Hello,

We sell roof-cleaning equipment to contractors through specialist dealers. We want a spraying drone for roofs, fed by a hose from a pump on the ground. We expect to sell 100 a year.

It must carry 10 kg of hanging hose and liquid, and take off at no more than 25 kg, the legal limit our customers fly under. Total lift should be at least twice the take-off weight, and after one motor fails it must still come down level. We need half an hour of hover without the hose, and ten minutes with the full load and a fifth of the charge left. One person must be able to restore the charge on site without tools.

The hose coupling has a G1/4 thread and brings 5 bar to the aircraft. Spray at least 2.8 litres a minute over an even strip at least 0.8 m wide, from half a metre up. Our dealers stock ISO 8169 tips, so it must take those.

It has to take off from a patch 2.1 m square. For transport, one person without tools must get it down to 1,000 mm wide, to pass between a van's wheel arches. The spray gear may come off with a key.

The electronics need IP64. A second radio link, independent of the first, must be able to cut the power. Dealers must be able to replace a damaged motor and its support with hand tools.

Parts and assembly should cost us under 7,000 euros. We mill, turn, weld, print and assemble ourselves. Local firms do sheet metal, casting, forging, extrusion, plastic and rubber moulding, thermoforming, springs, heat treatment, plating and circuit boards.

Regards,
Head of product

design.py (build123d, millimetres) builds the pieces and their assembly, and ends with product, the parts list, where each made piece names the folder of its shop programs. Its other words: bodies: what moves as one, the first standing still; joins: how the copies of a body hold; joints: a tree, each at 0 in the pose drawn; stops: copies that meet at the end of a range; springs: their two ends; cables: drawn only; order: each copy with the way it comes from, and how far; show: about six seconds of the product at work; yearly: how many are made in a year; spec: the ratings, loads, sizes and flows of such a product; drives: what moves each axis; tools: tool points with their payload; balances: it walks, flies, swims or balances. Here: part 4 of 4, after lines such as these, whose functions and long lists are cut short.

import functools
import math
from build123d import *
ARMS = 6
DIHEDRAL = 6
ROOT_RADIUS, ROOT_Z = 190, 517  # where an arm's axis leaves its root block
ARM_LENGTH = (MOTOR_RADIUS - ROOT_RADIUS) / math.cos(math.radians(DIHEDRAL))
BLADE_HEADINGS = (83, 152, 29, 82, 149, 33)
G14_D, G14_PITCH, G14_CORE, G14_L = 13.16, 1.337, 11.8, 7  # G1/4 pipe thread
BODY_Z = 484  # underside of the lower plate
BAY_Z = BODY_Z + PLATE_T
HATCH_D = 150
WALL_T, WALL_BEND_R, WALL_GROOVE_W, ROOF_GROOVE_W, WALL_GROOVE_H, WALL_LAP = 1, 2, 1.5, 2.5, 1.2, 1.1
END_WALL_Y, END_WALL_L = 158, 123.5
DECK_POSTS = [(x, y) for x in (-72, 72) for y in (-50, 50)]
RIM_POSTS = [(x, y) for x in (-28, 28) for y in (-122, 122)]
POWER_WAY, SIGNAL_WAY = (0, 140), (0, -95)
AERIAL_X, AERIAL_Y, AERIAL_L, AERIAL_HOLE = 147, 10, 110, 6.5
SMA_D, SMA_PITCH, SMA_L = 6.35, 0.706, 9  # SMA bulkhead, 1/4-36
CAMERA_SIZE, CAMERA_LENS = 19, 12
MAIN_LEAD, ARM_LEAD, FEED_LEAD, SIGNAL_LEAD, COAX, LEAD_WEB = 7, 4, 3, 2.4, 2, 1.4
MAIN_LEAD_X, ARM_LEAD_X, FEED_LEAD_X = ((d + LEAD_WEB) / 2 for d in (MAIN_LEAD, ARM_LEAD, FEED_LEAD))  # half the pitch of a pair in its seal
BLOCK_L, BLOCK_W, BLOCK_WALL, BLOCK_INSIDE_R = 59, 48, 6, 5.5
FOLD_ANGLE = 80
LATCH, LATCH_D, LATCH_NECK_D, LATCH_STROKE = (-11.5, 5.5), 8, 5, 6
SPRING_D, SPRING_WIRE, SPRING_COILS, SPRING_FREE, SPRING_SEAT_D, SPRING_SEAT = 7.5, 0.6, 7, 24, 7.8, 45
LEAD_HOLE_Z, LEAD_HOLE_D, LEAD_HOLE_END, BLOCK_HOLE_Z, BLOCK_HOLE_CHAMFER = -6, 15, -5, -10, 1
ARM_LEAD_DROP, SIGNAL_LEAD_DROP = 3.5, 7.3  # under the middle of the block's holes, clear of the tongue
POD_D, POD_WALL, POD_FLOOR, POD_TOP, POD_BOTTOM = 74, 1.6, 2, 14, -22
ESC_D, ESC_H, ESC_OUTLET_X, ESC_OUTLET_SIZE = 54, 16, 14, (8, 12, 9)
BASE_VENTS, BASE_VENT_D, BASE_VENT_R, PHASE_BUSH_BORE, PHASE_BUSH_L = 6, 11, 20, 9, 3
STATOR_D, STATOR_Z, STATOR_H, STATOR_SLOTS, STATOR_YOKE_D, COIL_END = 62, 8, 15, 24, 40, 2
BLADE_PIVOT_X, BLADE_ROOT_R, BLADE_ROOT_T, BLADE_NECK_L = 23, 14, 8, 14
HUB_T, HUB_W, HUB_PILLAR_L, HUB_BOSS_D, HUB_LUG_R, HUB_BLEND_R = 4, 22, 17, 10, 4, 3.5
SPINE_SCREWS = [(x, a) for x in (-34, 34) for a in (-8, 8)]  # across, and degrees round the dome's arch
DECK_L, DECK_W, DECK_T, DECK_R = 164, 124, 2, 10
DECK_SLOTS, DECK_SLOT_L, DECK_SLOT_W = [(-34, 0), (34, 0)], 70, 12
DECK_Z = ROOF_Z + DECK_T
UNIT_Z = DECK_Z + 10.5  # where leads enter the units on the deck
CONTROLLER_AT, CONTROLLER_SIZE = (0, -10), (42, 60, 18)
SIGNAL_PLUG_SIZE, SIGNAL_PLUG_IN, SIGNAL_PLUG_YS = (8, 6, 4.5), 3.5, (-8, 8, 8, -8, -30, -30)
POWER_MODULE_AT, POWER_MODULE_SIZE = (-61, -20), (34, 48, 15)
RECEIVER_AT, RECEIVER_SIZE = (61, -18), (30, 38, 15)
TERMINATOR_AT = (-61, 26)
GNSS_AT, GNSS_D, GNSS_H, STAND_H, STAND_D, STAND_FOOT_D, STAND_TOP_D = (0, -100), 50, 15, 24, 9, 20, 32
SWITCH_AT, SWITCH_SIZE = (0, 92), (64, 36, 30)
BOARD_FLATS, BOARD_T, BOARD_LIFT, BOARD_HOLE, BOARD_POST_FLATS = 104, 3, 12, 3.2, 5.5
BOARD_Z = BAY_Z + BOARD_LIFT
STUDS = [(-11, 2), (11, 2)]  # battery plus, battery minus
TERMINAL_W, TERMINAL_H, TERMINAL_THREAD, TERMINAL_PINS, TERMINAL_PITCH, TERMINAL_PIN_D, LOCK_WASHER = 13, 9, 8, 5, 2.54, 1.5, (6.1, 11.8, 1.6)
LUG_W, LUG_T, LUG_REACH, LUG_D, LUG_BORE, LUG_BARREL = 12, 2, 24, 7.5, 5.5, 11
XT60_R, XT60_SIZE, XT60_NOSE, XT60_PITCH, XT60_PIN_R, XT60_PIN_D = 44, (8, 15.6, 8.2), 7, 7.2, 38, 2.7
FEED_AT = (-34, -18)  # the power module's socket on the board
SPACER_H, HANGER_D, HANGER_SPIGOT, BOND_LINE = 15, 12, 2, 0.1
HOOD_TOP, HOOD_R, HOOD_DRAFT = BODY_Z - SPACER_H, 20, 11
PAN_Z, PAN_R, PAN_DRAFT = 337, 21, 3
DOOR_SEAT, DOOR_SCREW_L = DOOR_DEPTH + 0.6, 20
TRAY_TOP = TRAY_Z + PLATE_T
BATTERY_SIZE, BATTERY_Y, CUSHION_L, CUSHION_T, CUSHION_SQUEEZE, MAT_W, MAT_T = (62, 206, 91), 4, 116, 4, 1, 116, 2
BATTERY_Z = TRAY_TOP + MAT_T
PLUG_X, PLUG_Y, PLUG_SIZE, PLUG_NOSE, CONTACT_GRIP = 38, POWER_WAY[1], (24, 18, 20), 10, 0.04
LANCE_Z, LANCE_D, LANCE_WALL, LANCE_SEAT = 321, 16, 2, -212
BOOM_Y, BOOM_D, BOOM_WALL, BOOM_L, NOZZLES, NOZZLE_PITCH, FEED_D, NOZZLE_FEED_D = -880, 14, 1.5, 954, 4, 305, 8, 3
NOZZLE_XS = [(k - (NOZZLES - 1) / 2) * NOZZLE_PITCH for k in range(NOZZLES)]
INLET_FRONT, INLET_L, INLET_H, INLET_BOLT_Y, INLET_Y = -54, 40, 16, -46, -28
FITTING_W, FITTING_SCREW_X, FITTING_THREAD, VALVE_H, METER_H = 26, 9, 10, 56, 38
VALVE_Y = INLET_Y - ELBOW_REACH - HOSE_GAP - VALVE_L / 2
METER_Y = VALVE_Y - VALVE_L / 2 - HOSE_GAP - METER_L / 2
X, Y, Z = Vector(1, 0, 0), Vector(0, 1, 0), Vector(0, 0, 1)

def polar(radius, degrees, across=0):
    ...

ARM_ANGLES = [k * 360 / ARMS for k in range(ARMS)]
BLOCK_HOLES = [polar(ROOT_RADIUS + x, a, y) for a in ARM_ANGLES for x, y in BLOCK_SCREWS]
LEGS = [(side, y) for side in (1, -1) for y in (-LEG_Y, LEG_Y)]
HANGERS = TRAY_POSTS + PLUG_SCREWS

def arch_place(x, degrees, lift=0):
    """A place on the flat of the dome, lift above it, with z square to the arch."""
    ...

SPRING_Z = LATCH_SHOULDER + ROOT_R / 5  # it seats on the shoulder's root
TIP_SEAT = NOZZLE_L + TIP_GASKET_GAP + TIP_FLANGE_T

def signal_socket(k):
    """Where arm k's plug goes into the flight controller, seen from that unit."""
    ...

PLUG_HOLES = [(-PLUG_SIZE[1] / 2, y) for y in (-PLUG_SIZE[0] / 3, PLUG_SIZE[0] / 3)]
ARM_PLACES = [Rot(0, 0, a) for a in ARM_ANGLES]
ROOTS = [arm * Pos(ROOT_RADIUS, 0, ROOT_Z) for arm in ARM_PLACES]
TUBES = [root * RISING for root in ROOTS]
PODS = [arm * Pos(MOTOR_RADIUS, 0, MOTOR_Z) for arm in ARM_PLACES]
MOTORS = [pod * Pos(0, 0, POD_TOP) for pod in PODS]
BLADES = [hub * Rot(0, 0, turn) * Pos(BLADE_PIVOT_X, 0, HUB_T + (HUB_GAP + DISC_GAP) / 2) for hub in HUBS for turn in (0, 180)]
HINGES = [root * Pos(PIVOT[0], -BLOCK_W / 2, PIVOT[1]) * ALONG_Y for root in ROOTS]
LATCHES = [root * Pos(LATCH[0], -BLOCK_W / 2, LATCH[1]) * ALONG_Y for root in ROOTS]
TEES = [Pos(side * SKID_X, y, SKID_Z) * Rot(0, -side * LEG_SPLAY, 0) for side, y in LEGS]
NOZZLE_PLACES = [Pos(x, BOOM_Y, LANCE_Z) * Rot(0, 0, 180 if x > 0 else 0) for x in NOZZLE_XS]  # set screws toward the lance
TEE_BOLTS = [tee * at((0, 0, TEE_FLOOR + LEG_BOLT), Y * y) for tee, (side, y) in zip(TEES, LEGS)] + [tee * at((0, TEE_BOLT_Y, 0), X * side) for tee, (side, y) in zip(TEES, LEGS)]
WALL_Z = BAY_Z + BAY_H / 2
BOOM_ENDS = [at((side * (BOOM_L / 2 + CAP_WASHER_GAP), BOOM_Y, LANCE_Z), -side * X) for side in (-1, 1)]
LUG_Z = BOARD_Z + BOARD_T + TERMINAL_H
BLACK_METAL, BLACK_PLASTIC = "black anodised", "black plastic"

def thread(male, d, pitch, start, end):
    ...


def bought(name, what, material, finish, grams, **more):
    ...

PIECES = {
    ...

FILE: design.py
    **bought("Blade shim", "shim ring 10 x 16 x 0.5, steel, DIN 988", "steel", "steel", 0.48),
    **bought("Blade washer", "PTFE washer 10 x 22 x 0.5", "PTFE", "white plastic", 0.33),
    **bought("Blade lock", "wedge-locking washer pair M5, 5.4 x 10.8 x 1.8", "stainless steel 316", "stainless steel", 1),
    **bought("Stator", "frameless outrunner motor 6215, 180 KV, 24 slots, 28 magnets, 44.4 V 60 A 2400 W", "copper", "copper", 155),
    **bought("Magnet ring", "frameless outrunner motor 6215, 180 KV, 24 slots, 28 magnets, 44.4 V 60 A 2400 W", "steel", "black paint", 80),
    **bought("Speed controller", "potted brushless speed controller, 12S, 60 A, with flying leads in a braided sleeve, and sealed bullet plugs on its phases", "aluminium", BLACK_PLASTIC, 93),
    **bought("Board post", "hexagon standoff M3 x 12, female-female, 5.5 across flats, brass", "brass", "brass", 2.11, threads=[thread(False, 3, 0.5, (0, 0, z), (0, 0, BOARD_LIFT / 2)) for z in (0, BOARD_LIFT)]),
    **bought("Arm power socket", "XT60PW-F board socket, 60 A", "PA6", "yellow plastic", 3.5), **bought("Arm power plug", "XT60 plug, 60 A", "PA6", "yellow plastic", 3.5),
    **bought("Arm fuse", "solder-in fuse 80 A, 75 V DC, 12 x 11 x 5", "FR4", "white plastic", 1.5),
    **bought("Ring lug", "bare ring terminal 16 mm2, M6", "copper", "tin", 4.9),
    **bought("Power terminal", "solder-in power terminal with blind thread M6, 25 pins, 400 A for 30 s", "brass", "tin", 12, threads=[thread(False, 6, 1, (0, 0, TERMINAL_H), (0, 0, TERMINAL_H - TERMINAL_THREAD))]),
    **bought("Terminal washer", "spring lock washer M6, DIN 127 B, 6.1 x 11.8 x 1.6", "stainless spring steel 301", "stainless steel", 0.86),
    **bought("Signal plug", "keyed three-pole signal plug, pitch 1.25", "PA6", "white plastic", 0.2),
    **bought("Main switch", "solid-state main switch, 60 V 400 A, with precharge, overcurrent trip and current sensor", "aluminium", BLACK_METAL, 85),
    **bought("Flight controller", "flight controller with gyroscopes, accelerometers and barometer, 5 V 3 W", "aluminium", "dark grey anodised", 65),
    **bought("Power module", "power module, 44.4 V in, 5 V 3 A and 12 V 2 A out, with a switched 12 V output", "aluminium", BLACK_METAL, 40),
    **bought("Radio receiver", "2.4 GHz transceiver for control, telemetry and video, 12 V 3 W", "aluminium", "grey anodised", 20),
    **bought("Termination receiver", "868 MHz flight termination receiver with its own cell", "ABS", "red plastic", 25),
    **bought("GNSS receiver", "satellite receiver with compass, 5 V 0.5 W", "ABS", BLACK_PLASTIC, 30),
    **bought("Camera", "pilot's camera 19 x 19, 12 V 1 W", "ABS", "#10203a plastic", 9),
    **bought("Aerial", "whip aerial 110 with SMA bulkhead", "TPE", "black rubber", 8, threads=[thread(True, SMA_D, SMA_PITCH, (0, 0, 0), (0, 0, SMA_L))]),
    **bought("Aerial nut", "SMA panel nut 1/4-36", "brass", "brass", 0.5, threads=[thread(False, SMA_D, SMA_PITCH, (0, 0, 0), (0, 0, 2))]),
    **bought("Phase bush", "plain rubber cable bush for an 11 mm hole, bore 9, 3 long", "rubber EPDM", "black rubber", 0.15),
    **bought("Lead bush", "plain rubber cable bush for a 15 mm hole, bore 11.5, 5 long", "rubber EPDM", "black rubber", 0.5),
    **bought("Vent patch", "self-adhesive water-repellent vent patch 29 x 0.3, open 20, IP64, 260 rayl", "PET", BLACK_PLASTIC, 0.15),
    **bought("Sealing washer", "EPDM sealing washer 3 x 7 x 1", "rubber EPDM", "black rubber", 0.04),
    **bought("Boom cap washer", "EPDM sealing washer 10.5 x 16 x 1.5", "rubber EPDM", "black rubber", 0.2),
    **bought("Tip gasket", "EPDM gasket for a quarter-turn nozzle cap, 8 x 17.5 x 2", "rubber EPDM", "black rubber", 0.45),
    **bought("Skid plug", "soft end plug for tube 20 x 1", "TPE", "black rubber", 2),
    **bought("Pan washer", "large or penny washer ISO7093 M4, 12 x 1, zinc steel", "mild steel", "zinc steel", 0.77),
    **bought("Door screw", "knurled thumb screw M4 x 20, with collar, head 16 x 9.5", "stainless steel 303", "stainless steel", 9.3, threads=[thread(True, 4, 0.7, (0, 0, 0), (0, 0, -DOOR_SCREW_L))]),
    **bought("Battery", "lithium polymer battery 6S 22.2 V 22000 mAh 488 Wh, with protection, thermistor and pull loop, sealed to IP64", "lithium polymer", "dark grey plastic", 2490),
    **bought("Battery strap", "hook-and-loop strap 20 x 500", "fabric", "orange fabric", 7, flexible=True),
    **bought("Battery socket", "keyed two-pole anti-spark panel socket, 200 A, 400 A for 30 s, IP64 when mated", "PA6", BLACK_PLASTIC, 18, threads=[thread(False, 3, 0.5, (x, y, PLUG_SIZE[2]), (x, y, PLUG_SIZE[2] - 8)) for x, y in PLUG_HOLES]),
    **bought("Battery plug", "keyed two-pole anti-spark plug, 200 A, 400 A for 30 s, IP64 when mated", "PA6", "red plastic", 14),
    **bought("Hose coupling", "swivel quick coupling G1/4 for the ground hose, 10 bar", "stainless steel 316", "stainless steel", 65, threads=[thread(True, G14_D, G14_PITCH, (0, 0, 0), (0, 0, G14_L))]),
    **bought("Elbow", "swivelling push-in elbow for water, G1/4 to hose 8, 10 bar", "acetal (POM)", BLACK_PLASTIC, 12, threads=[thread(True, G14_D, G14_PITCH, (0, 0, 0), (0, 0, -G14_L))]),
    **bought("Spray valve", "solenoid valve 2/2 for water, push-in 8, 12 V 5 W, 8 bar, sealed to IP64", "PP", BLACK_PLASTIC, 90, threads=[thread(False, 3, 0.5, (x, 0, 0), (x, 0, FITTING_THREAD)) for x in (-FITTING_SCREW_X, FITTING_SCREW_X)]),
    **bought("Flow meter", "turbine flow meter 0.3 to 6 l/min, push-in 8, 5 V, sealed to IP64", "acetal (POM)", "white plastic", 30, threads=[thread(False, 3, 0.5, (x, 0, 0), (x, 0, FITTING_THREAD)) for x in (-FITTING_SCREW_X, FITTING_SCREW_X)]),
    **bought("Strainer", "nozzle strainer, flange 15, 50 mesh, with anti-drip check valve", "PP", "blue plastic", 2),
    **bought("Spray tip", "ceramic flat-fan spray tip 110-02, ISO 8169, 0.8 l/min at 3 bar", "acetal (POM)", BLACK_PLASTIC, 1.5),
}


def named(name, count, first=0):
    return [f"{name}-{first + n + 1}" for n in range(count)]


def share(name, k, count=1):
    """The copies of a piece that belong to arm, leg or nozzle k."""
    return named(name, count, k * count)


def one(name, k):
    return f"{name}-{k + 1}"


def blades_of(k):
    return share(("Blade CCW", "Blade CW")[k % 2], k // 2, 2)


def point(place, x=0, y=0, z=0):
    return list((place * Pos(x, y, z)).position)


def way(place, direction):
    return list((place * Pos(direction)).position - place.position)


def put(copies, direction, travel, **more):
    return {"put": [copies] if isinstance(copies, str) else copies, "from": list(direction), "travel": travel, **more}


def group(name, first, *steps):
    return {"group": name, "steps": [{"put": [first]}, *steps]}


# The pillar's corner stops a blade's neck
PILLAR_CORNER = (HUB_PILLAR_L / 2 - BLADE_PIVOT_X, HUB_W / 2)
BLADE_SWING = round(math.degrees(math.atan2(PILLAR_CORNER[1], PILLAR_CORNER[0]) - math.asin(BLADE_ROOT_R / math.hypot(*PILLAR_CORNER))), 1)

BODIES, JOINTS, STOPS, SPRINGS, DRIVES, ARM_ORDER, PROP_ORDER = {"frame": ["Lower plate-1"]}, [], [], [], [], [], []
JOINS = [
    ["Camera-1", "Front wall-1", "glue"], ["Canopy gasket-1", "Upper plate-1", "glue"], ["Battery mat-1", "Tray-1", "glue"], ["Door gasket-1", "Door-1", "glue"], ["Vent patch-1", "Lower plate-1", "glue"],
    *([one("Battery cushion", k), back, "glue"] for k, back in enumerate(("Stop rail-1", "Bulkhead-1", "Door-1"))),
    # The walls are bedded in polyurethane sealant in both plates' grooves; the root blocks lie on a film of it
    *([wall, plate, "glue"] for wall in (*named("Flank wall", 4), "Front wall-1", "Rear wall-1") for plate in ("Lower plate-1", "Upper plate-1")),
    *([one("Wall seal", k), one("Root block", k // 2), "glue"] for k in range(2 * ARMS)),
    *([one(seal, k), *seat] for seal in ("Main lead seal", "Valve lead seal") for k, seat in enumerate((("Lower plate-1", "press"), ("Hood-1", "glue")))),
    *([piece, "Hood-1", "glue"] for piece in named("Hood hanger", len(HANGERS))),
    *([terminal, "Distribution board-1", "solder"] for terminal in named("Power terminal", len(STUDS))),
    # The cased units sit on double-sided foam tape, and peel off
    ["Main switch-1", "Lower plate-1", "glue"], ["GNSS receiver-1", "GNSS stand-1", "glue"],
    *([unit, "Deck-1", "glue"] for unit in ("Flight controller-1", "Power module-1", "Radio receiver-1", "Termination receiver-1")),
    # Plugs are held by their spring contacts, and pull out by hand
    *([one(f"{kind} plug", k), one(f"{kind} socket", k), "press"] for kind, count in (("Battery", 2), ("Arm power", ARMS)) for k in range(count)),
    *([plug, "Flight controller-1", "press"] for plug in named("Signal plug", ARMS)),
    # The packs slide in under the bulkhead's lip; the strap is drawn tight through the door
    *([battery, "Battery strap-1", "tie"] for battery in named("Battery", 2)),
    *([one(end, k), one("Skid", k // 2), "press"] for k in range(4) for end in ("Skid sleeve", "Skid plug")),
    # Each hose end is held by its fitting's collet and sealed by its O-ring
    *([one("Hose", k // 2), unit, "press"] for k, unit in enumerate(("Elbow-1", "Spray valve-1", "Spray valve-1", "Flow meter-1", "Flow meter-1", "Elbow-2"))),
    ["Lance-1", "Lance clamp-1", "clamp"], ["Lance-1", "Boom tee-1", "glue"], ["Boom-1", "Boom tee-1", "glue"], *([one("Nozzle cap", k), one("Nozzle body", k), "snap"] for k in range(NOZZLES)),
]

for k in range(ARMS):
    n, root, motor = k + 1, ROOTS[k], MOTORS[k]
    out, along, across, square = way(root, X), way(TUBES[k], X), way(root, Y), way(TUBES[k], Z)
    back = way(root, -Y)
    bushes = share("Lead bush", k, 2)
    outer_rings, inner_rings, discs, shims, washers = (share(name, k, 2) for name in ("Bearing outer ring", "Bearing inner ring", "Blade spring", "Blade shim", "Blade washer"))
    BODIES[f"latch {n}"] = [one("Latch pin", k), one("Latch clip", k)]
    BODIES[f"arm {n}"] = [one(name, k) for name in ("Arm socket", "Arm tube", "Cross bolt", "Cross nut", "Motor pod", "Pod pin", "Speed controller", "Motor base", "Phase bush", "Wave washer", "Stator")] + share("Clamp screw", k, 4) + share("Motor screw", k, 4) + outer_rings + bushes
    BODIES[f"rotor {n}"] = [one(name, k) for name in ("Bell cap", "Magnet ring", "Motor shaft", "Shaft circlip", "Prop hub", "Hub strap")] + share("Hub screw", k, 4) + share("Blade screw", k, 2) + share("Blade lock", k, 2) + inner_rings + discs + shims + washers
    JOINTS += [
        {"name": f"latch {n}", "type": "slide", "on": "frame", "moves": f"latch {n}", "at": point(LATCHES[k], z=BLOCK_W / 2), "axis": across, "range": [0, LATCH_STROKE]},
        {"name": f"fold {n}", "type": "hinge", "on": "frame", "moves": f"arm {n}", "at": point(HINGES[k], z=BLOCK_W / 2), "axis": across, "range": [0, FOLD_ANGLE],
         "after": {f"latch {n}": LATCH_STROKE}, "holds_by": [one("Latch pin", k), one("Arm socket", k)]},
        {"name": f"rotor {n}", "type": "hinge", "on": f"arm {n}", "moves": f"rotor {n}", "at": point(motor, z=STATOR_Z + STATOR_H / 2), "axis": [0, 0, 1]},
    ]
    for j, (blade, letter) in enumerate(zip(blades_of(k), "ab")):
        BODIES[f"blade {n}{letter}"] = [blade]
        JOINTS.append({"name": f"blade {n}{letter}", "type": "hinge", "on": f"rotor {n}", "moves": f"blade {n}{letter}", "at": point(BLADES[2 * k + j]), "axis": [0, 0, 1],
                       "range": [-BLADE_SWING, BLADE_SWING], "holds_by": [shims[j], blade]})
        STOPS += [{"joint": f"blade {n}{letter}", "at": end, "between": [blade, one("Prop hub", k)]} for end in (-BLADE_SWING, BLADE_SWING)]
    STOPS += [{"joint": f"fold {n}", "at": end, "between": [one("Arm socket", k), one("Root block", k)]} for end in (0, FOLD_ANGLE)]
    STOPS += [{"joint": f"latch {n}", "at": end, "between": [one(name, k), one("Root block", k)]} for end, name in ((0, "Latch clip"), (LATCH_STROKE, "Latch pin"))]
    SPRINGS.append({"copy": one("Latch spring", k), "from": [f"latch {n}", point(LATCHES[k], z=SPRING_Z)], "to": ["frame", point(LATCHES[k], z=SPRING_SEAT)]})
    DRIVES.append({"joint": f"rotor {n}", "by": [one("Stator", k), one("Magnet ring", k)], "rated": 1.8, "peak": 3.2, "speed": 6200 * 6})
    JOINS += [
        [one("Arm tube", k), one("Arm socket", k), "glue"], [one("Pod pin", k), one("Motor pod", k), "press"],
        [one("Motor pod", k), one("Arm tube", k), "clamp"], [one("Speed controller", k), one("Motor pod", k), "glue"], [one("Stator", k), one("Motor base", k), "glue"],
        [one("Magnet ring", k), one("Bell cap", k), "glue"], [one("Motor shaft", k), one("Bell cap", k), "press"],
        # The lower outer ring is a light press and the inner rings a push fit, simplified; the upper outer ring slides, and its retaining compound sets under the wave washer's preload
        [outer_rings[0], one("Motor base", k), "press"], [outer_rings[1], one("Motor base", k), "glue"], *([r, one("Motor shaft", k), "press"] for r in inner_rings),
        [bushes[0], one("Arm socket", k), "press"], [bushes[1], one("Motor pod", k), "press"], [one("Phase bush", k), one("Motor base", k), "press"], [one("Arm lead seal", k), one("Root block", k), "press"],
        [one("Arm power socket", k), "Distribution board-1", "solder"], [one("Arm fuse", k), "Distribution board-1", "solder"],
    ]
    # An arm is built on the bench: the controller's leads are fed down the tube while the pod is open, and get their plugs there. The plugs pass the block's holes
    # The upper bearing is pressed on the shaft by its inner ring, up to the cap's boss, with the shaft's head on the anvil
    # The bell then goes into the base: that bearing slides into its seat, and a hollow anvil in the base's recess backs the lower inner ring
    ARM_ORDER += [
        group(f"bell {n}", one("Bell cap", k), put(one("Motor shaft", k), Z, 40), put([outer_rings[1], inner_rings[1]], -Z, 30), put(one("Magnet ring", k), -Z, 30)),
        group(f"motor {n}", one("Motor base", k), put([outer_rings[0], inner_rings[0]], -Z, 12), put(one("Wave washer", k), Z, 12),
              put(one("Phase bush", k), -Z, 10), put(one("Stator", k), Z, 25), put(f"@bell {n}", Z, 35), put(one("Shaft circlip", k), -Z, 10)),
        group(f"pod {n}", one("Motor pod", k), put(bushes[1], way(TUBES[k], -X), 55)),
        group(f"arm {n}", one("Arm socket", k), put(bushes[0], along, 70), put(one("Arm tube", k), along, 70), put(one("Cross bolt", k), back, 50), put(one("Cross nut", k), across, 15),
              put(f"@pod {n}", along, 50), put(one("Pod pin", k), back, 45), put(share("Clamp screw", k, 4), square, 20),
              put(one("Speed controller", k), Z, 40), put(f"@motor {n}", Z, 15), put(share("Motor screw", k, 4), -Z, 45)),
        put(f"@arm {n}", out, 55), put(one("Hinge pin", k), back, 55), put(one("Latch spring", k), back, 50), put(one("Latch pin", k), back, 55),
        put([one("Hinge clip", k), one("Latch clip", k)], out, 12), put(one("Arm lead seal", k), way(root, -X), 8), put(one("Arm power plug", k), out, 12),
        put(one("Wall seal", 2 * k), back, 5), put(one("Wall seal", 2 * k + 1), across, 5),
    ]
    PROP_ORDER += [
        put(one("Prop hub", k), Z, 15), put(share("Hub screw", k, 4), Z, 20), put(discs, Z, 12), put(shims, Z, 12), put(blades_of(k), Z, 25), put(washers, Z, 12),
        put(one("Hub strap", k), Z, 12), put(share("Blade lock", k, 2), Z, 12), put(share("Blade screw", k, 2), Z, 20),
    ]

LEG_ORDER = []
for j, side in enumerate((1, -1)):
    legs, down = (2 * j, 2 * j + 1), way(TEES[2 * j], -Z)
    outward = [Y * math.copysign(1, LEGS[k][1]) for k in legs]
    LEG_ORDER += [
        group(f"skid {j + 1}", one("Skid", j),
              *(step for k, end in zip(legs, outward) for step in (
                  put(one("Skid tee", k), end, 230), put(one("Tee bolt", 4 + k), way(TEE_BOLTS[4 + k], Z), 35), put(one("Tee nut", 4 + k), way(TEE_BOLTS[4 + k], -Z), 10),
                  put(one("Skid sleeve", k), end, 125), put(one("Skid plug", k), end, 20),
                  put(one("Leg", k), way(TEES[k], Z), 45), put(one("Tee bolt", k), end, 35), put(one("Tee nut", k), -end, 10)))),
        put(f"@skid {j + 1}", down, 45),
        *(step for k, end in zip(legs, outward) for step in (put(one("Leg bolt", k), end, 35), put(one("Leg nut", k), -end, 10))),
    ]

BELLY_ORDER = [
    group("plumbing", "Spray valve-1", put("Hose-1", Y, 25), put("Elbow-1", Y, 25), put("Hose-2", -Y, 25), put("Flow meter-1", -Y, 25), put("Hose-3", -Y, 25), put("Elbow-2", -Y, 25)),
    group("tray", "Tray-1", put("Battery mat-1", Z, 10), {"put": ["Battery strap-1"], "in_place": "threaded"}),
    group("bulkhead", "Bulkhead-1", put("Battery cushion-2", -Z, 10)),
    group("belly", "Pan-1", put("@tray", Z, 80), put(["Left rail-1", "Right rail-1", "Stop rail-1"], Z, 100), put(named("Pan washer", 4), -Z, 10), put(named("Rail bolt", 4), -Z, 20), put(named("Rail nut", 4), Z, 15),
          put("Battery cushion-1", Y, 10), put(["Inlet block-1", "Lance clamp-1", "Manifold-1"], -Z, 20), put(named("Inlet bolt", 2) + named("Manifold bolt", 2), -Z, 45),
          put(named("Holder nut", 4) + named("Lance clamp bolt", 2), Z, 15), put("Lance seal-1", -Y, 15), put("Coupling seal-1", -Z, 10), put("Hose coupling-1", -Z, 15), put("@plumbing", Z, 90), put(named("Fitting screw", 4), -Z, 15),
          put(named("Tray post", 6), Z, 80), put(named("Post screw", 6), -Z, 20), put("@bulkhead", Z, 120)),
    group("hood", "Hood-1", put(named("Door post", 2), -Z, 70), put(named("Hood screw", 2), Z, 15), put(named("Hood hanger", len(HANGERS)) + ["Main lead seal-2", "Valve lead seal-2"], Z, 20)),
    put("@hood", -Z, 30), put(named("Battery socket", 2), -Z, 70), put(named("Battery socket screw", 4), Z, 60),
    put("@belly", -Z, 135), put(named("Belly screw", 6), Z, 60), put(named("Pan screw", 2), -Z, 20),
]

BOOM_ORDER = [
    *(group(f"tip {k + 1}", one("Nozzle cap", k), put(one("Spray tip", k), Z, 30), put(one("Tip gasket", k), Z, 20)) for k in range(NOZZLES)),
    *(group(f"nozzle {k + 1}", one("Nozzle body", k), put(one("Nozzle seal", 2 * k), way(NOZZLE_PLACES[k], -X), 20), put(one("Nozzle seal", 2 * k + 1), way(NOZZLE_PLACES[k], X), 20),
            put(one("Strainer", k), -Z, 40), put(f"@tip {k + 1}", -Z, 25, turn={"at": point(NOZZLE_PLACES[k]), "axis": [0, 0, 1], "angle": -90})) for k in range(NOZZLES)),
    *(group(f"boom cap {k + 1}", one("Boom cap", k), put(one("Boom cap washer", k), way(BOOM_ENDS[k], Z), 15)) for k in range(2)),
    group("boom", "Boom-1", put("Boom tee-1", X, BOOM_L / 2 + 30), *(put(f"@nozzle {k + 1}", X * math.copysign(1, NOZZLE_XS[k]), BOOM_L / 2 - abs(NOZZLE_XS[k]) + 30) for k in (1, 2, 0, 3)),
          put(named("Nozzle set screw", NOZZLES), Z, 10), put("@boom cap 1", -X, 20), put("@boom cap 2", X, 20), put("Lance-1", Y, 45)),
    put("@boom", -Y, 120), put("Pinch screw-1", -Z, 30),
]

ORDER = [
    {"put": ["Lower plate-1"]}, put(named("Root block", ARMS) + named("Standoff", len(DECK_POSTS + RIM_POSTS)) + named("Board post", 4), Z, 20), put(named("Lower plate screw", len(BLOCK_HOLES + DECK_POSTS + RIM_POSTS)) + named("Board post screw", 4), -Z, 15),
    put(named("Leg socket", 4), -Z, 20), put(named("Leg socket screw", 16), Z, 60), put(["Main lead seal-1", "Valve lead seal-1", "Vent patch-1"], Z, 15),
    put(named("Aerial", 2), -Z, 15), put(named("Aerial nut", 2), Z, 60), *LEG_ORDER, *BELLY_ORDER,
    group("board", "Distribution board-1", put(named("Arm power socket", ARMS) + named("Arm fuse", ARMS) + named("Power terminal", 2), Z, 15)),
    put(["@board"], Z, 60), put(named("Board screw", 4), Z, 50), put("Main switch-1", Z, 60), put(named("Ring lug", 2), Z, 15), put(named("Terminal washer", 2), Z, 15), put(named("Terminal screw", 2), Z, 15),
    *ARM_ORDER,
    group("front wall", "Front wall-1", put("Camera-1", Y, 20)), put("@front wall", Z, 60), put(named("Flank wall", 4) + ["Rear wall-1"], Z, 60),
    group("roof", "Upper plate-1", put(named("Canopy post", ARMS), Z, 10), put(named("Canopy post screw", ARMS), -Z, 15), put("Canopy gasket-1", Z, 30), put("GNSS stand-1", Z, 10), put("Stand screw-1", -Z, 15)),
    put("@roof", Z, 20), put(named("Upper plate screw", len(BLOCK_HOLES + RIM_POSTS)), Z, 30),
    group("deck", "Deck-1", put(["Flight controller-1", "Power module-1", "Radio receiver-1", "Termination receiver-1"], Z, 20)),
    put("@deck", Z, 30), put(named("Deck screw", 4), Z, 30), put("GNSS receiver-1", Z, 10), *(put(one("Signal plug", k), way(signal_socket(k), X), 6) for k in range(ARMS)),
    group("canopy", "Canopy-1", put(named("Sealing washer", 10), Z, 10), put("Spine-1", Z, 80), *(put(one("Spine screw", k), way(arch_place(x, a), -Z), 15) for k, (x, a) in enumerate(SPINE_SCREWS))),
    put("@canopy", Z, 80), put(named("Canopy screw", ARMS), Z, 15),
    *BOOM_ORDER,
    put("Battery-1", Y, 240), put("Battery-2", Y, 240), put(named("Battery plug", 2), Y, 80),
    group("door", "Door-1", put(["Door gasket-1", "Battery cushion-3"], -Y, 25)), put("@door", Y, 30), put(named("Door screw", 2), Y, 25), *PROP_ORDER,
]


# Rails
#   44.4 V, 60 A an arm: an 80 A fuse and an XT60 socket on the board, and 4 mm2 leads through the tube to the speed controller, which limits its own current and gives its stator three phases
#   5 V 3 A and 12 V 2 A: the power module, fed from the board through a 3 A fuse; a lead gives the flight controller 5 V, and another the radio 12 V
# Drivers and inputs
#   Each speed controller takes a signal lead from a plug in the flight controller; it senses its rotor from the windings, and there is no brake or encoder
#   The satellite receiver (5 V), the flow meter (5 V), the main switch's current sensor and the radio each have a lead to the flight controller
# The camera (12 V) has a lead to the radio, and the spray valve (12 V 0.4 A) one to the power module's switched output
#   The stop button is on the ground: the termination receiver opens the main switch, which cuts all six drives
BEND = 3.1  # radius over diameter
POLES = ((1, "red rubber"), (-1, "black rubber"))
LOFT_Z, COAX_Z = BAY_Z + 37, BAY_Z + 13.5  # where signal and aerial leads cross the bay
HATCH_Y = -(HATCH_D + DECK_W) / 4  # the gap ahead of the deck
SLOT_X = DECK_SLOTS[1][0]
ARCH_H = 28  # over the deck, where leads cross the flight controller
PLUG_Z, SOCKET_LEAD_Z = (HOOD_TOP - HANGER_SPIGOT - down * PLUG_SIZE[2] for down in (0.5, 0.8))
BUNDLE_Z, SIGNAL_Z = LEAD_HOLE_Z - 0.8, LEAD_HOLE_Z - 4  # in the tube, under the tongue and the cross bolt
SLACK_WAVES, SLACK_START, SLACK_L, SLACK_H = 5, 60, 64, 15


def run(d, body, place, *corners):
    """Stations along straight runs between the corners, with a bend at each."""
    points = [(place * Pos(*corner)).position for corner in corners]
    ways = [(b - a).normalized() for a, b in zip(points, points[1:])]
    stations = [(points[0], ways[0])]
    for corner, before, after in zip(points[1:], ways, ways[1:]):
        reach = BEND * d * math.tan(math.radians(before.get_angle(after)) / 2)
        stations += [(corner - before * reach, before), (corner + after * reach, after)] if reach > 1 else [(corner, (before + after).normalized())]
    return [[body, list(p), list(w)] for p, w in [*stations, (points[-1], ways[-1])]]


def cable(d, finish, *corners, body="frame", place=Pos(), then=()):
    return {"d": d, "finish": finish, "through": [*run(d, body, place, *corners), *then]}


def through_arm(k, d, y, z):
    """From the socket's floor to the speed controller. Folding draws 25 mm of lead out of the waves in the tube, and the stiff sleeve pushes it back."""
    waves = [(SLACK_START + n * SLACK_L / 2, y, z + n % 2 * SLACK_H) for n in range(2 * SLACK_WAVES + 1)]
    return run(d, f"arm {k + 1}", TUBES[k], (0, y, z), *waves, (ARM_LENGTH - ESC_D / 2 + z * math.tan(math.radians(DIHEDRAL)), y, z))


def face_of(centre, size, axis, side):
    return centre[axis] + side * size[axis] / 2


CABLES = []
for k, angle in enumerate(ARM_ANGLES):
    plug, plug_z, block_back, seal_z = XT60_R + 2 * XT60_SIZE[0] + XT60_NOSE, BOARD_Z + BOARD_T + XT60_SIZE[2] / 2, ROOT_RADIUS - BLOCK_L, ROOT_Z + BLOCK_HOLE_Z
    for pole, finish in POLES:
        y, z = pole * ARM_LEAD_X, seal_z - ARM_LEAD_DROP
        CABLES.append(cable(ARM_LEAD, finish, (plug, pole * XT60_PITCH / 2, plug_z), (plug + 12, pole * XT60_PITCH / 2, plug_z), (plug + 36, y, plug_z + 10), (block_back, y, z), (block_back + 32, y, z),
                            place=ARM_PLACES[k], then=through_arm(k, ARM_LEAD, pole * (ARM_LEAD + 0.4) / 2, BUNDLE_Z)))
    side, y, z = math.copysign(1, polar(1, angle)[0]), SIGNAL_PLUG_YS[k], seal_z - SIGNAL_LEAD_DROP
    CABLES.append(cable(SIGNAL_LEAD, "grey rubber", (side * (CONTROLLER_SIZE[0] / 2 - SIGNAL_PLUG_IN + SIGNAL_PLUG_SIZE[0]), y, UNIT_Z), (side * SLOT_X, y, UNIT_Z), (side * SLOT_X, y, LOFT_Z),
                        (*polar(plug + 25, angle, -9 * side), LOFT_Z), (*polar(block_back - 14, angle, -9 * side), z), (*polar(block_back + 8, angle), z), (*polar(block_back + 32, angle), z),
                        then=through_arm(k, SIGNAL_LEAD, 0, SIGNAL_Z)))
    for phase, finish in enumerate(("black rubber", "yellow rubber", "blue rubber")):
        x, y = polar(0.59 * ARM_LEAD, 120 * phase + 180)
        z = POD_BOTTOM + POD_FLOOR + ESC_H + ESC_OUTLET_SIZE[2] / 2 + x
        CABLES.append(cable(ARM_LEAD, finish, (ESC_OUTLET_X, y, z), (x - BASE_VENT_R, y, z), (x - BASE_VENT_R, y, POD_TOP + STATOR_Z - COIL_END), body=f"arm {k + 1}", place=PODS[k]))

for pole, finish in POLES:
    plug_y, x, switch_z = PLUG_Y + 1.5 * PLUG_SIZE[1] + PLUG_NOSE, pole * MAIN_LEAD_X, BAY_Z + SWITCH_SIZE[2] - MAIN_LEAD + 2
    CABLES += [cable(MAIN_LEAD, finish, (pack + x, plug_y + 25, BATTERY_Z + BATTERY_SIZE[2]), (pack + x, plug_y + 25, PLUG_Z), (pack + x, plug_y, PLUG_Z)) for pack in (-PLUG_X, PLUG_X)]
    (stud_x, stud_y), stop_x, stop_y = STUDS[pole < 0], -20 - pole * COAX, 28 + pole * COAX
    switch_y, lug_y, lug_z = face_of(SWITCH_AT, SWITCH_SIZE, 1, -1), stud_y + LUG_REACH, LUG_Z + LUG_D / 2
    CABLES += [
        cable(MAIN_LEAD, finish, (-pole * (PLUG_X - PLUG_SIZE[0] / 2), PLUG_Y, SOCKET_LEAD_Z), (-x, PLUG_Y, SOCKET_LEAD_Z), (-x, PLUG_Y, switch_z), (-x, face_of(SWITCH_AT, SWITCH_SIZE, 1, 1), switch_z)),
        cable(MAIN_LEAD, finish, (-x, switch_y, switch_z), (-x, lug_y + 24, switch_z), (stud_x, lug_y + 6, lug_z), (stud_x, lug_y, lug_z)),
        cable(COAX, finish, (FEED_AT[0], FEED_AT[1] + pole * COAX, BOARD_Z + BOARD_T), (FEED_AT[0], FEED_AT[1] + pole * COAX, UNIT_Z), (face_of(POWER_MODULE_AT, POWER_MODULE_SIZE, 0, 1), FEED_AT[1] + pole * COAX, UNIT_Z)),
        cable(COAX, finish, (face_of(TERMINATOR_AT, RECEIVER_SIZE, 0, 1), stop_y, UNIT_Z), (-SLOT_X, stop_y, UNIT_Z), (-SLOT_X, stop_y, LOFT_Z + 6 + pole), (stop_x, SWITCH_AT[1], LOFT_Z + 6 + pole),
              (stop_x, SWITCH_AT[1], BAY_Z + SWITCH_SIZE[2])),
    ]

for side, unit, y in ((1, RECEIVER_AT, -18), (-1, TERMINATOR_AT, 20)):
    CABLES.append(cable(COAX, "black rubber", (side * AERIAL_X, AERIAL_Y, BODY_Z + SMA_L), (side * AERIAL_X, AERIAL_Y, COAX_Z), (side * 112, AERIAL_Y, COAX_Z), (side * 88, y, COAX_Z), (side * 68, y, LOFT_Z - 8),
                        (side * SLOT_X, y, LOFT_Z - 8), (side * SLOT_X, y, UNIT_Z), (face_of(unit, RECEIVER_SIZE, 0, -side), y, UNIT_Z)))

CABLES += [
    cable(MAIN_LEAD, "black rubber", *((x, PLUG_Y - PLUG_SIZE[1] / 2 - loop, PLUG_Z) for x, loop in ((-PLUG_X, 0), (-PLUG_X, 25), (PLUG_X, 25), (PLUG_X, 0)))),  # joins the packs in series
    cable(FEED_LEAD, "black rubber", (face_of(POWER_MODULE_AT, POWER_MODULE_SIZE, 0, 1), -35, UNIT_Z), (-CONTROLLER_SIZE[0] / 2, -35, UNIT_Z)),
    cable(FEED_LEAD, "black rubber", (face_of(RECEIVER_AT, RECEIVER_SIZE, 0, -1), -24, UNIT_Z), (CONTROLLER_SIZE[0] / 2, -24, UNIT_Z)),
    cable(FEED_LEAD, "red rubber", *((unit[0], CONTROLLER_AT[1], DECK_Z + z) for unit, z in ((POWER_MODULE_AT, POWER_MODULE_SIZE[2]), (POWER_MODULE_AT, ARCH_H), (RECEIVER_AT, ARCH_H), (RECEIVER_AT, RECEIVER_SIZE[2])))),
    cable(SIGNAL_LEAD, "black rubber", (0, GNSS_AT[1] + GNSS_D / 2, DECK_Z + ARCH_H), (0, -30, DECK_Z + ARCH_H), (0, -30, DECK_Z + CONTROLLER_SIZE[2])),
    cable(COAX, "grey rubber", (CONTROLLER_SIZE[0] / 2, 15, UNIT_Z), (SLOT_X, 15, UNIT_Z), (SLOT_X, 15, LOFT_Z + 6), (20, SWITCH_AT[1], LOFT_Z + 6), (20, SWITCH_AT[1], BAY_Z + SWITCH_SIZE[2])),
    cable(SIGNAL_LEAD, "black rubber", (0, CAMERA_SIZE + WALL_T / 2 - END_WALL_Y, WALL_Z), (0, -125, WALL_Z), (14, -100, WALL_Z), (14, HATCH_Y, WALL_Z), (14, HATCH_Y, UNIT_Z), (52, HATCH_Y, UNIT_Z),
          (52, face_of(RECEIVER_AT, RECEIVER_SIZE, 1, -1), UNIT_Z)),
    cable(FEED_LEAD, "black rubber", (-FEED_LEAD_X, VALVE_Y, TRAY_TOP + VALVE_H), (-FEED_LEAD_X, VALVE_Y, TRAY_TOP + VALVE_H + 15), (-FEED_LEAD_X, SIGNAL_WAY[1], HOOD_TOP - 20), (-FEED_LEAD_X, SIGNAL_WAY[1], COAX_Z), (-14, HATCH_Y, LOFT_Z),
          (-14, HATCH_Y, UNIT_Z), (-52, HATCH_Y, UNIT_Z), (-52, face_of(POWER_MODULE_AT, POWER_MODULE_SIZE, 1, -1), UNIT_Z)),
    cable(FEED_LEAD, "grey rubber", (FEED_LEAD_X, METER_Y, TRAY_TOP + METER_H), (FEED_LEAD_X, METER_Y, TRAY_TOP + METER_H + 15), (FEED_LEAD_X, SIGNAL_WAY[1], HOOD_TOP - 20), (FEED_LEAD_X, SIGNAL_WAY[1], COAX_Z), (FEED_LEAD_X, HATCH_Y, LOFT_Z),
          (FEED_LEAD_X, HATCH_Y, UNIT_Z), (FEED_LEAD_X, face_of(CONTROLLER_AT, CONTROLLER_SIZE, 1, -1), UNIT_Z)),
]

SPIN = {f"rotor {k + 1}": (1 - 2 * (k % 2)) * 4 * 360 + (ARM_ANGLES[k] + 90 - BLADE_HEADINGS[k] + 90) % 180 - 90 for k in range(ARMS)}
BLADE_FOLDS = {f"blade {k + 1}{letter}": 80 * side * round(math.sin(math.radians(BLADE_HEADINGS[k] + SPIN[f"rotor {k + 1}"] - ARM_ANGLES[k]))) for k in range(ARMS) for letter, side in (("a", 1), ("b", -1))}
LATCHES_IN = {f"latch {k + 1}": LATCH_STROKE for k in range(ARMS)}
ARMS_DOWN = {f"fold {k + 1}": FOLD_ANGLE - 5 for k in range(ARMS)}

product = {
    "name": "Six-rotor spraying drone",
    "yearly": 100,
    "pieces": PIECES,
    "bodies": BODIES,
    "joins": JOINS,
    "joints": JOINTS,
    "stops": STOPS,
    "springs": SPRINGS,
    "drives": DRIVES,
    "cables": CABLES,
    "order": ORDER,
    "balances": True,
    "tools": [{"on": "Hose coupling-1", "at": [0, INLET_Y, PAN_Z - INLET_H - 42], "payload_kg": 10}],
    "show": [
        {"move": SPIN, "seconds": 3, "steady": True},
        {"move": {**BLADE_FOLDS, **LATCHES_IN}, "seconds": 0.6},
        {"move": ARMS_DOWN, "seconds": 1},
        {"move": dict.fromkeys(ARMS_DOWN, 0), "seconds": 1},
        {"move": dict.fromkeys([*BLADE_FOLDS, *LATCHES_IN], 0), "seconds": 0.6},
    ],
    "spec": {
        "grams": 14400,
        "mates": [["Inlet block-1", "G1/4"]],
        "loads": [{"on": "Motor base-1", "newtons": 100, "way": [0, 0, 1]}, {"on": "Hose coupling-1", "newtons": 100, "way": [0, 0, -1]}, {"in": "Manifold-1", "bar": 5}],
        "volts": 44.4, "watts": 1900, "run_hours": 0.5,
        "ip": 64,  # of the bay under the canopy; the belly is shut from above and drains below, round sealed electrics, and the motors are open, with potted controllers
        "flows": [{"of": "water", "bar": 5, "in": [0, INLET_Y, PAN_Z - INLET_H - 30], "out": [NOZZLE_XS[0], BOOM_Y, LANCE_Z - TIP_SEAT], "bore": 2.5}],
    },
}
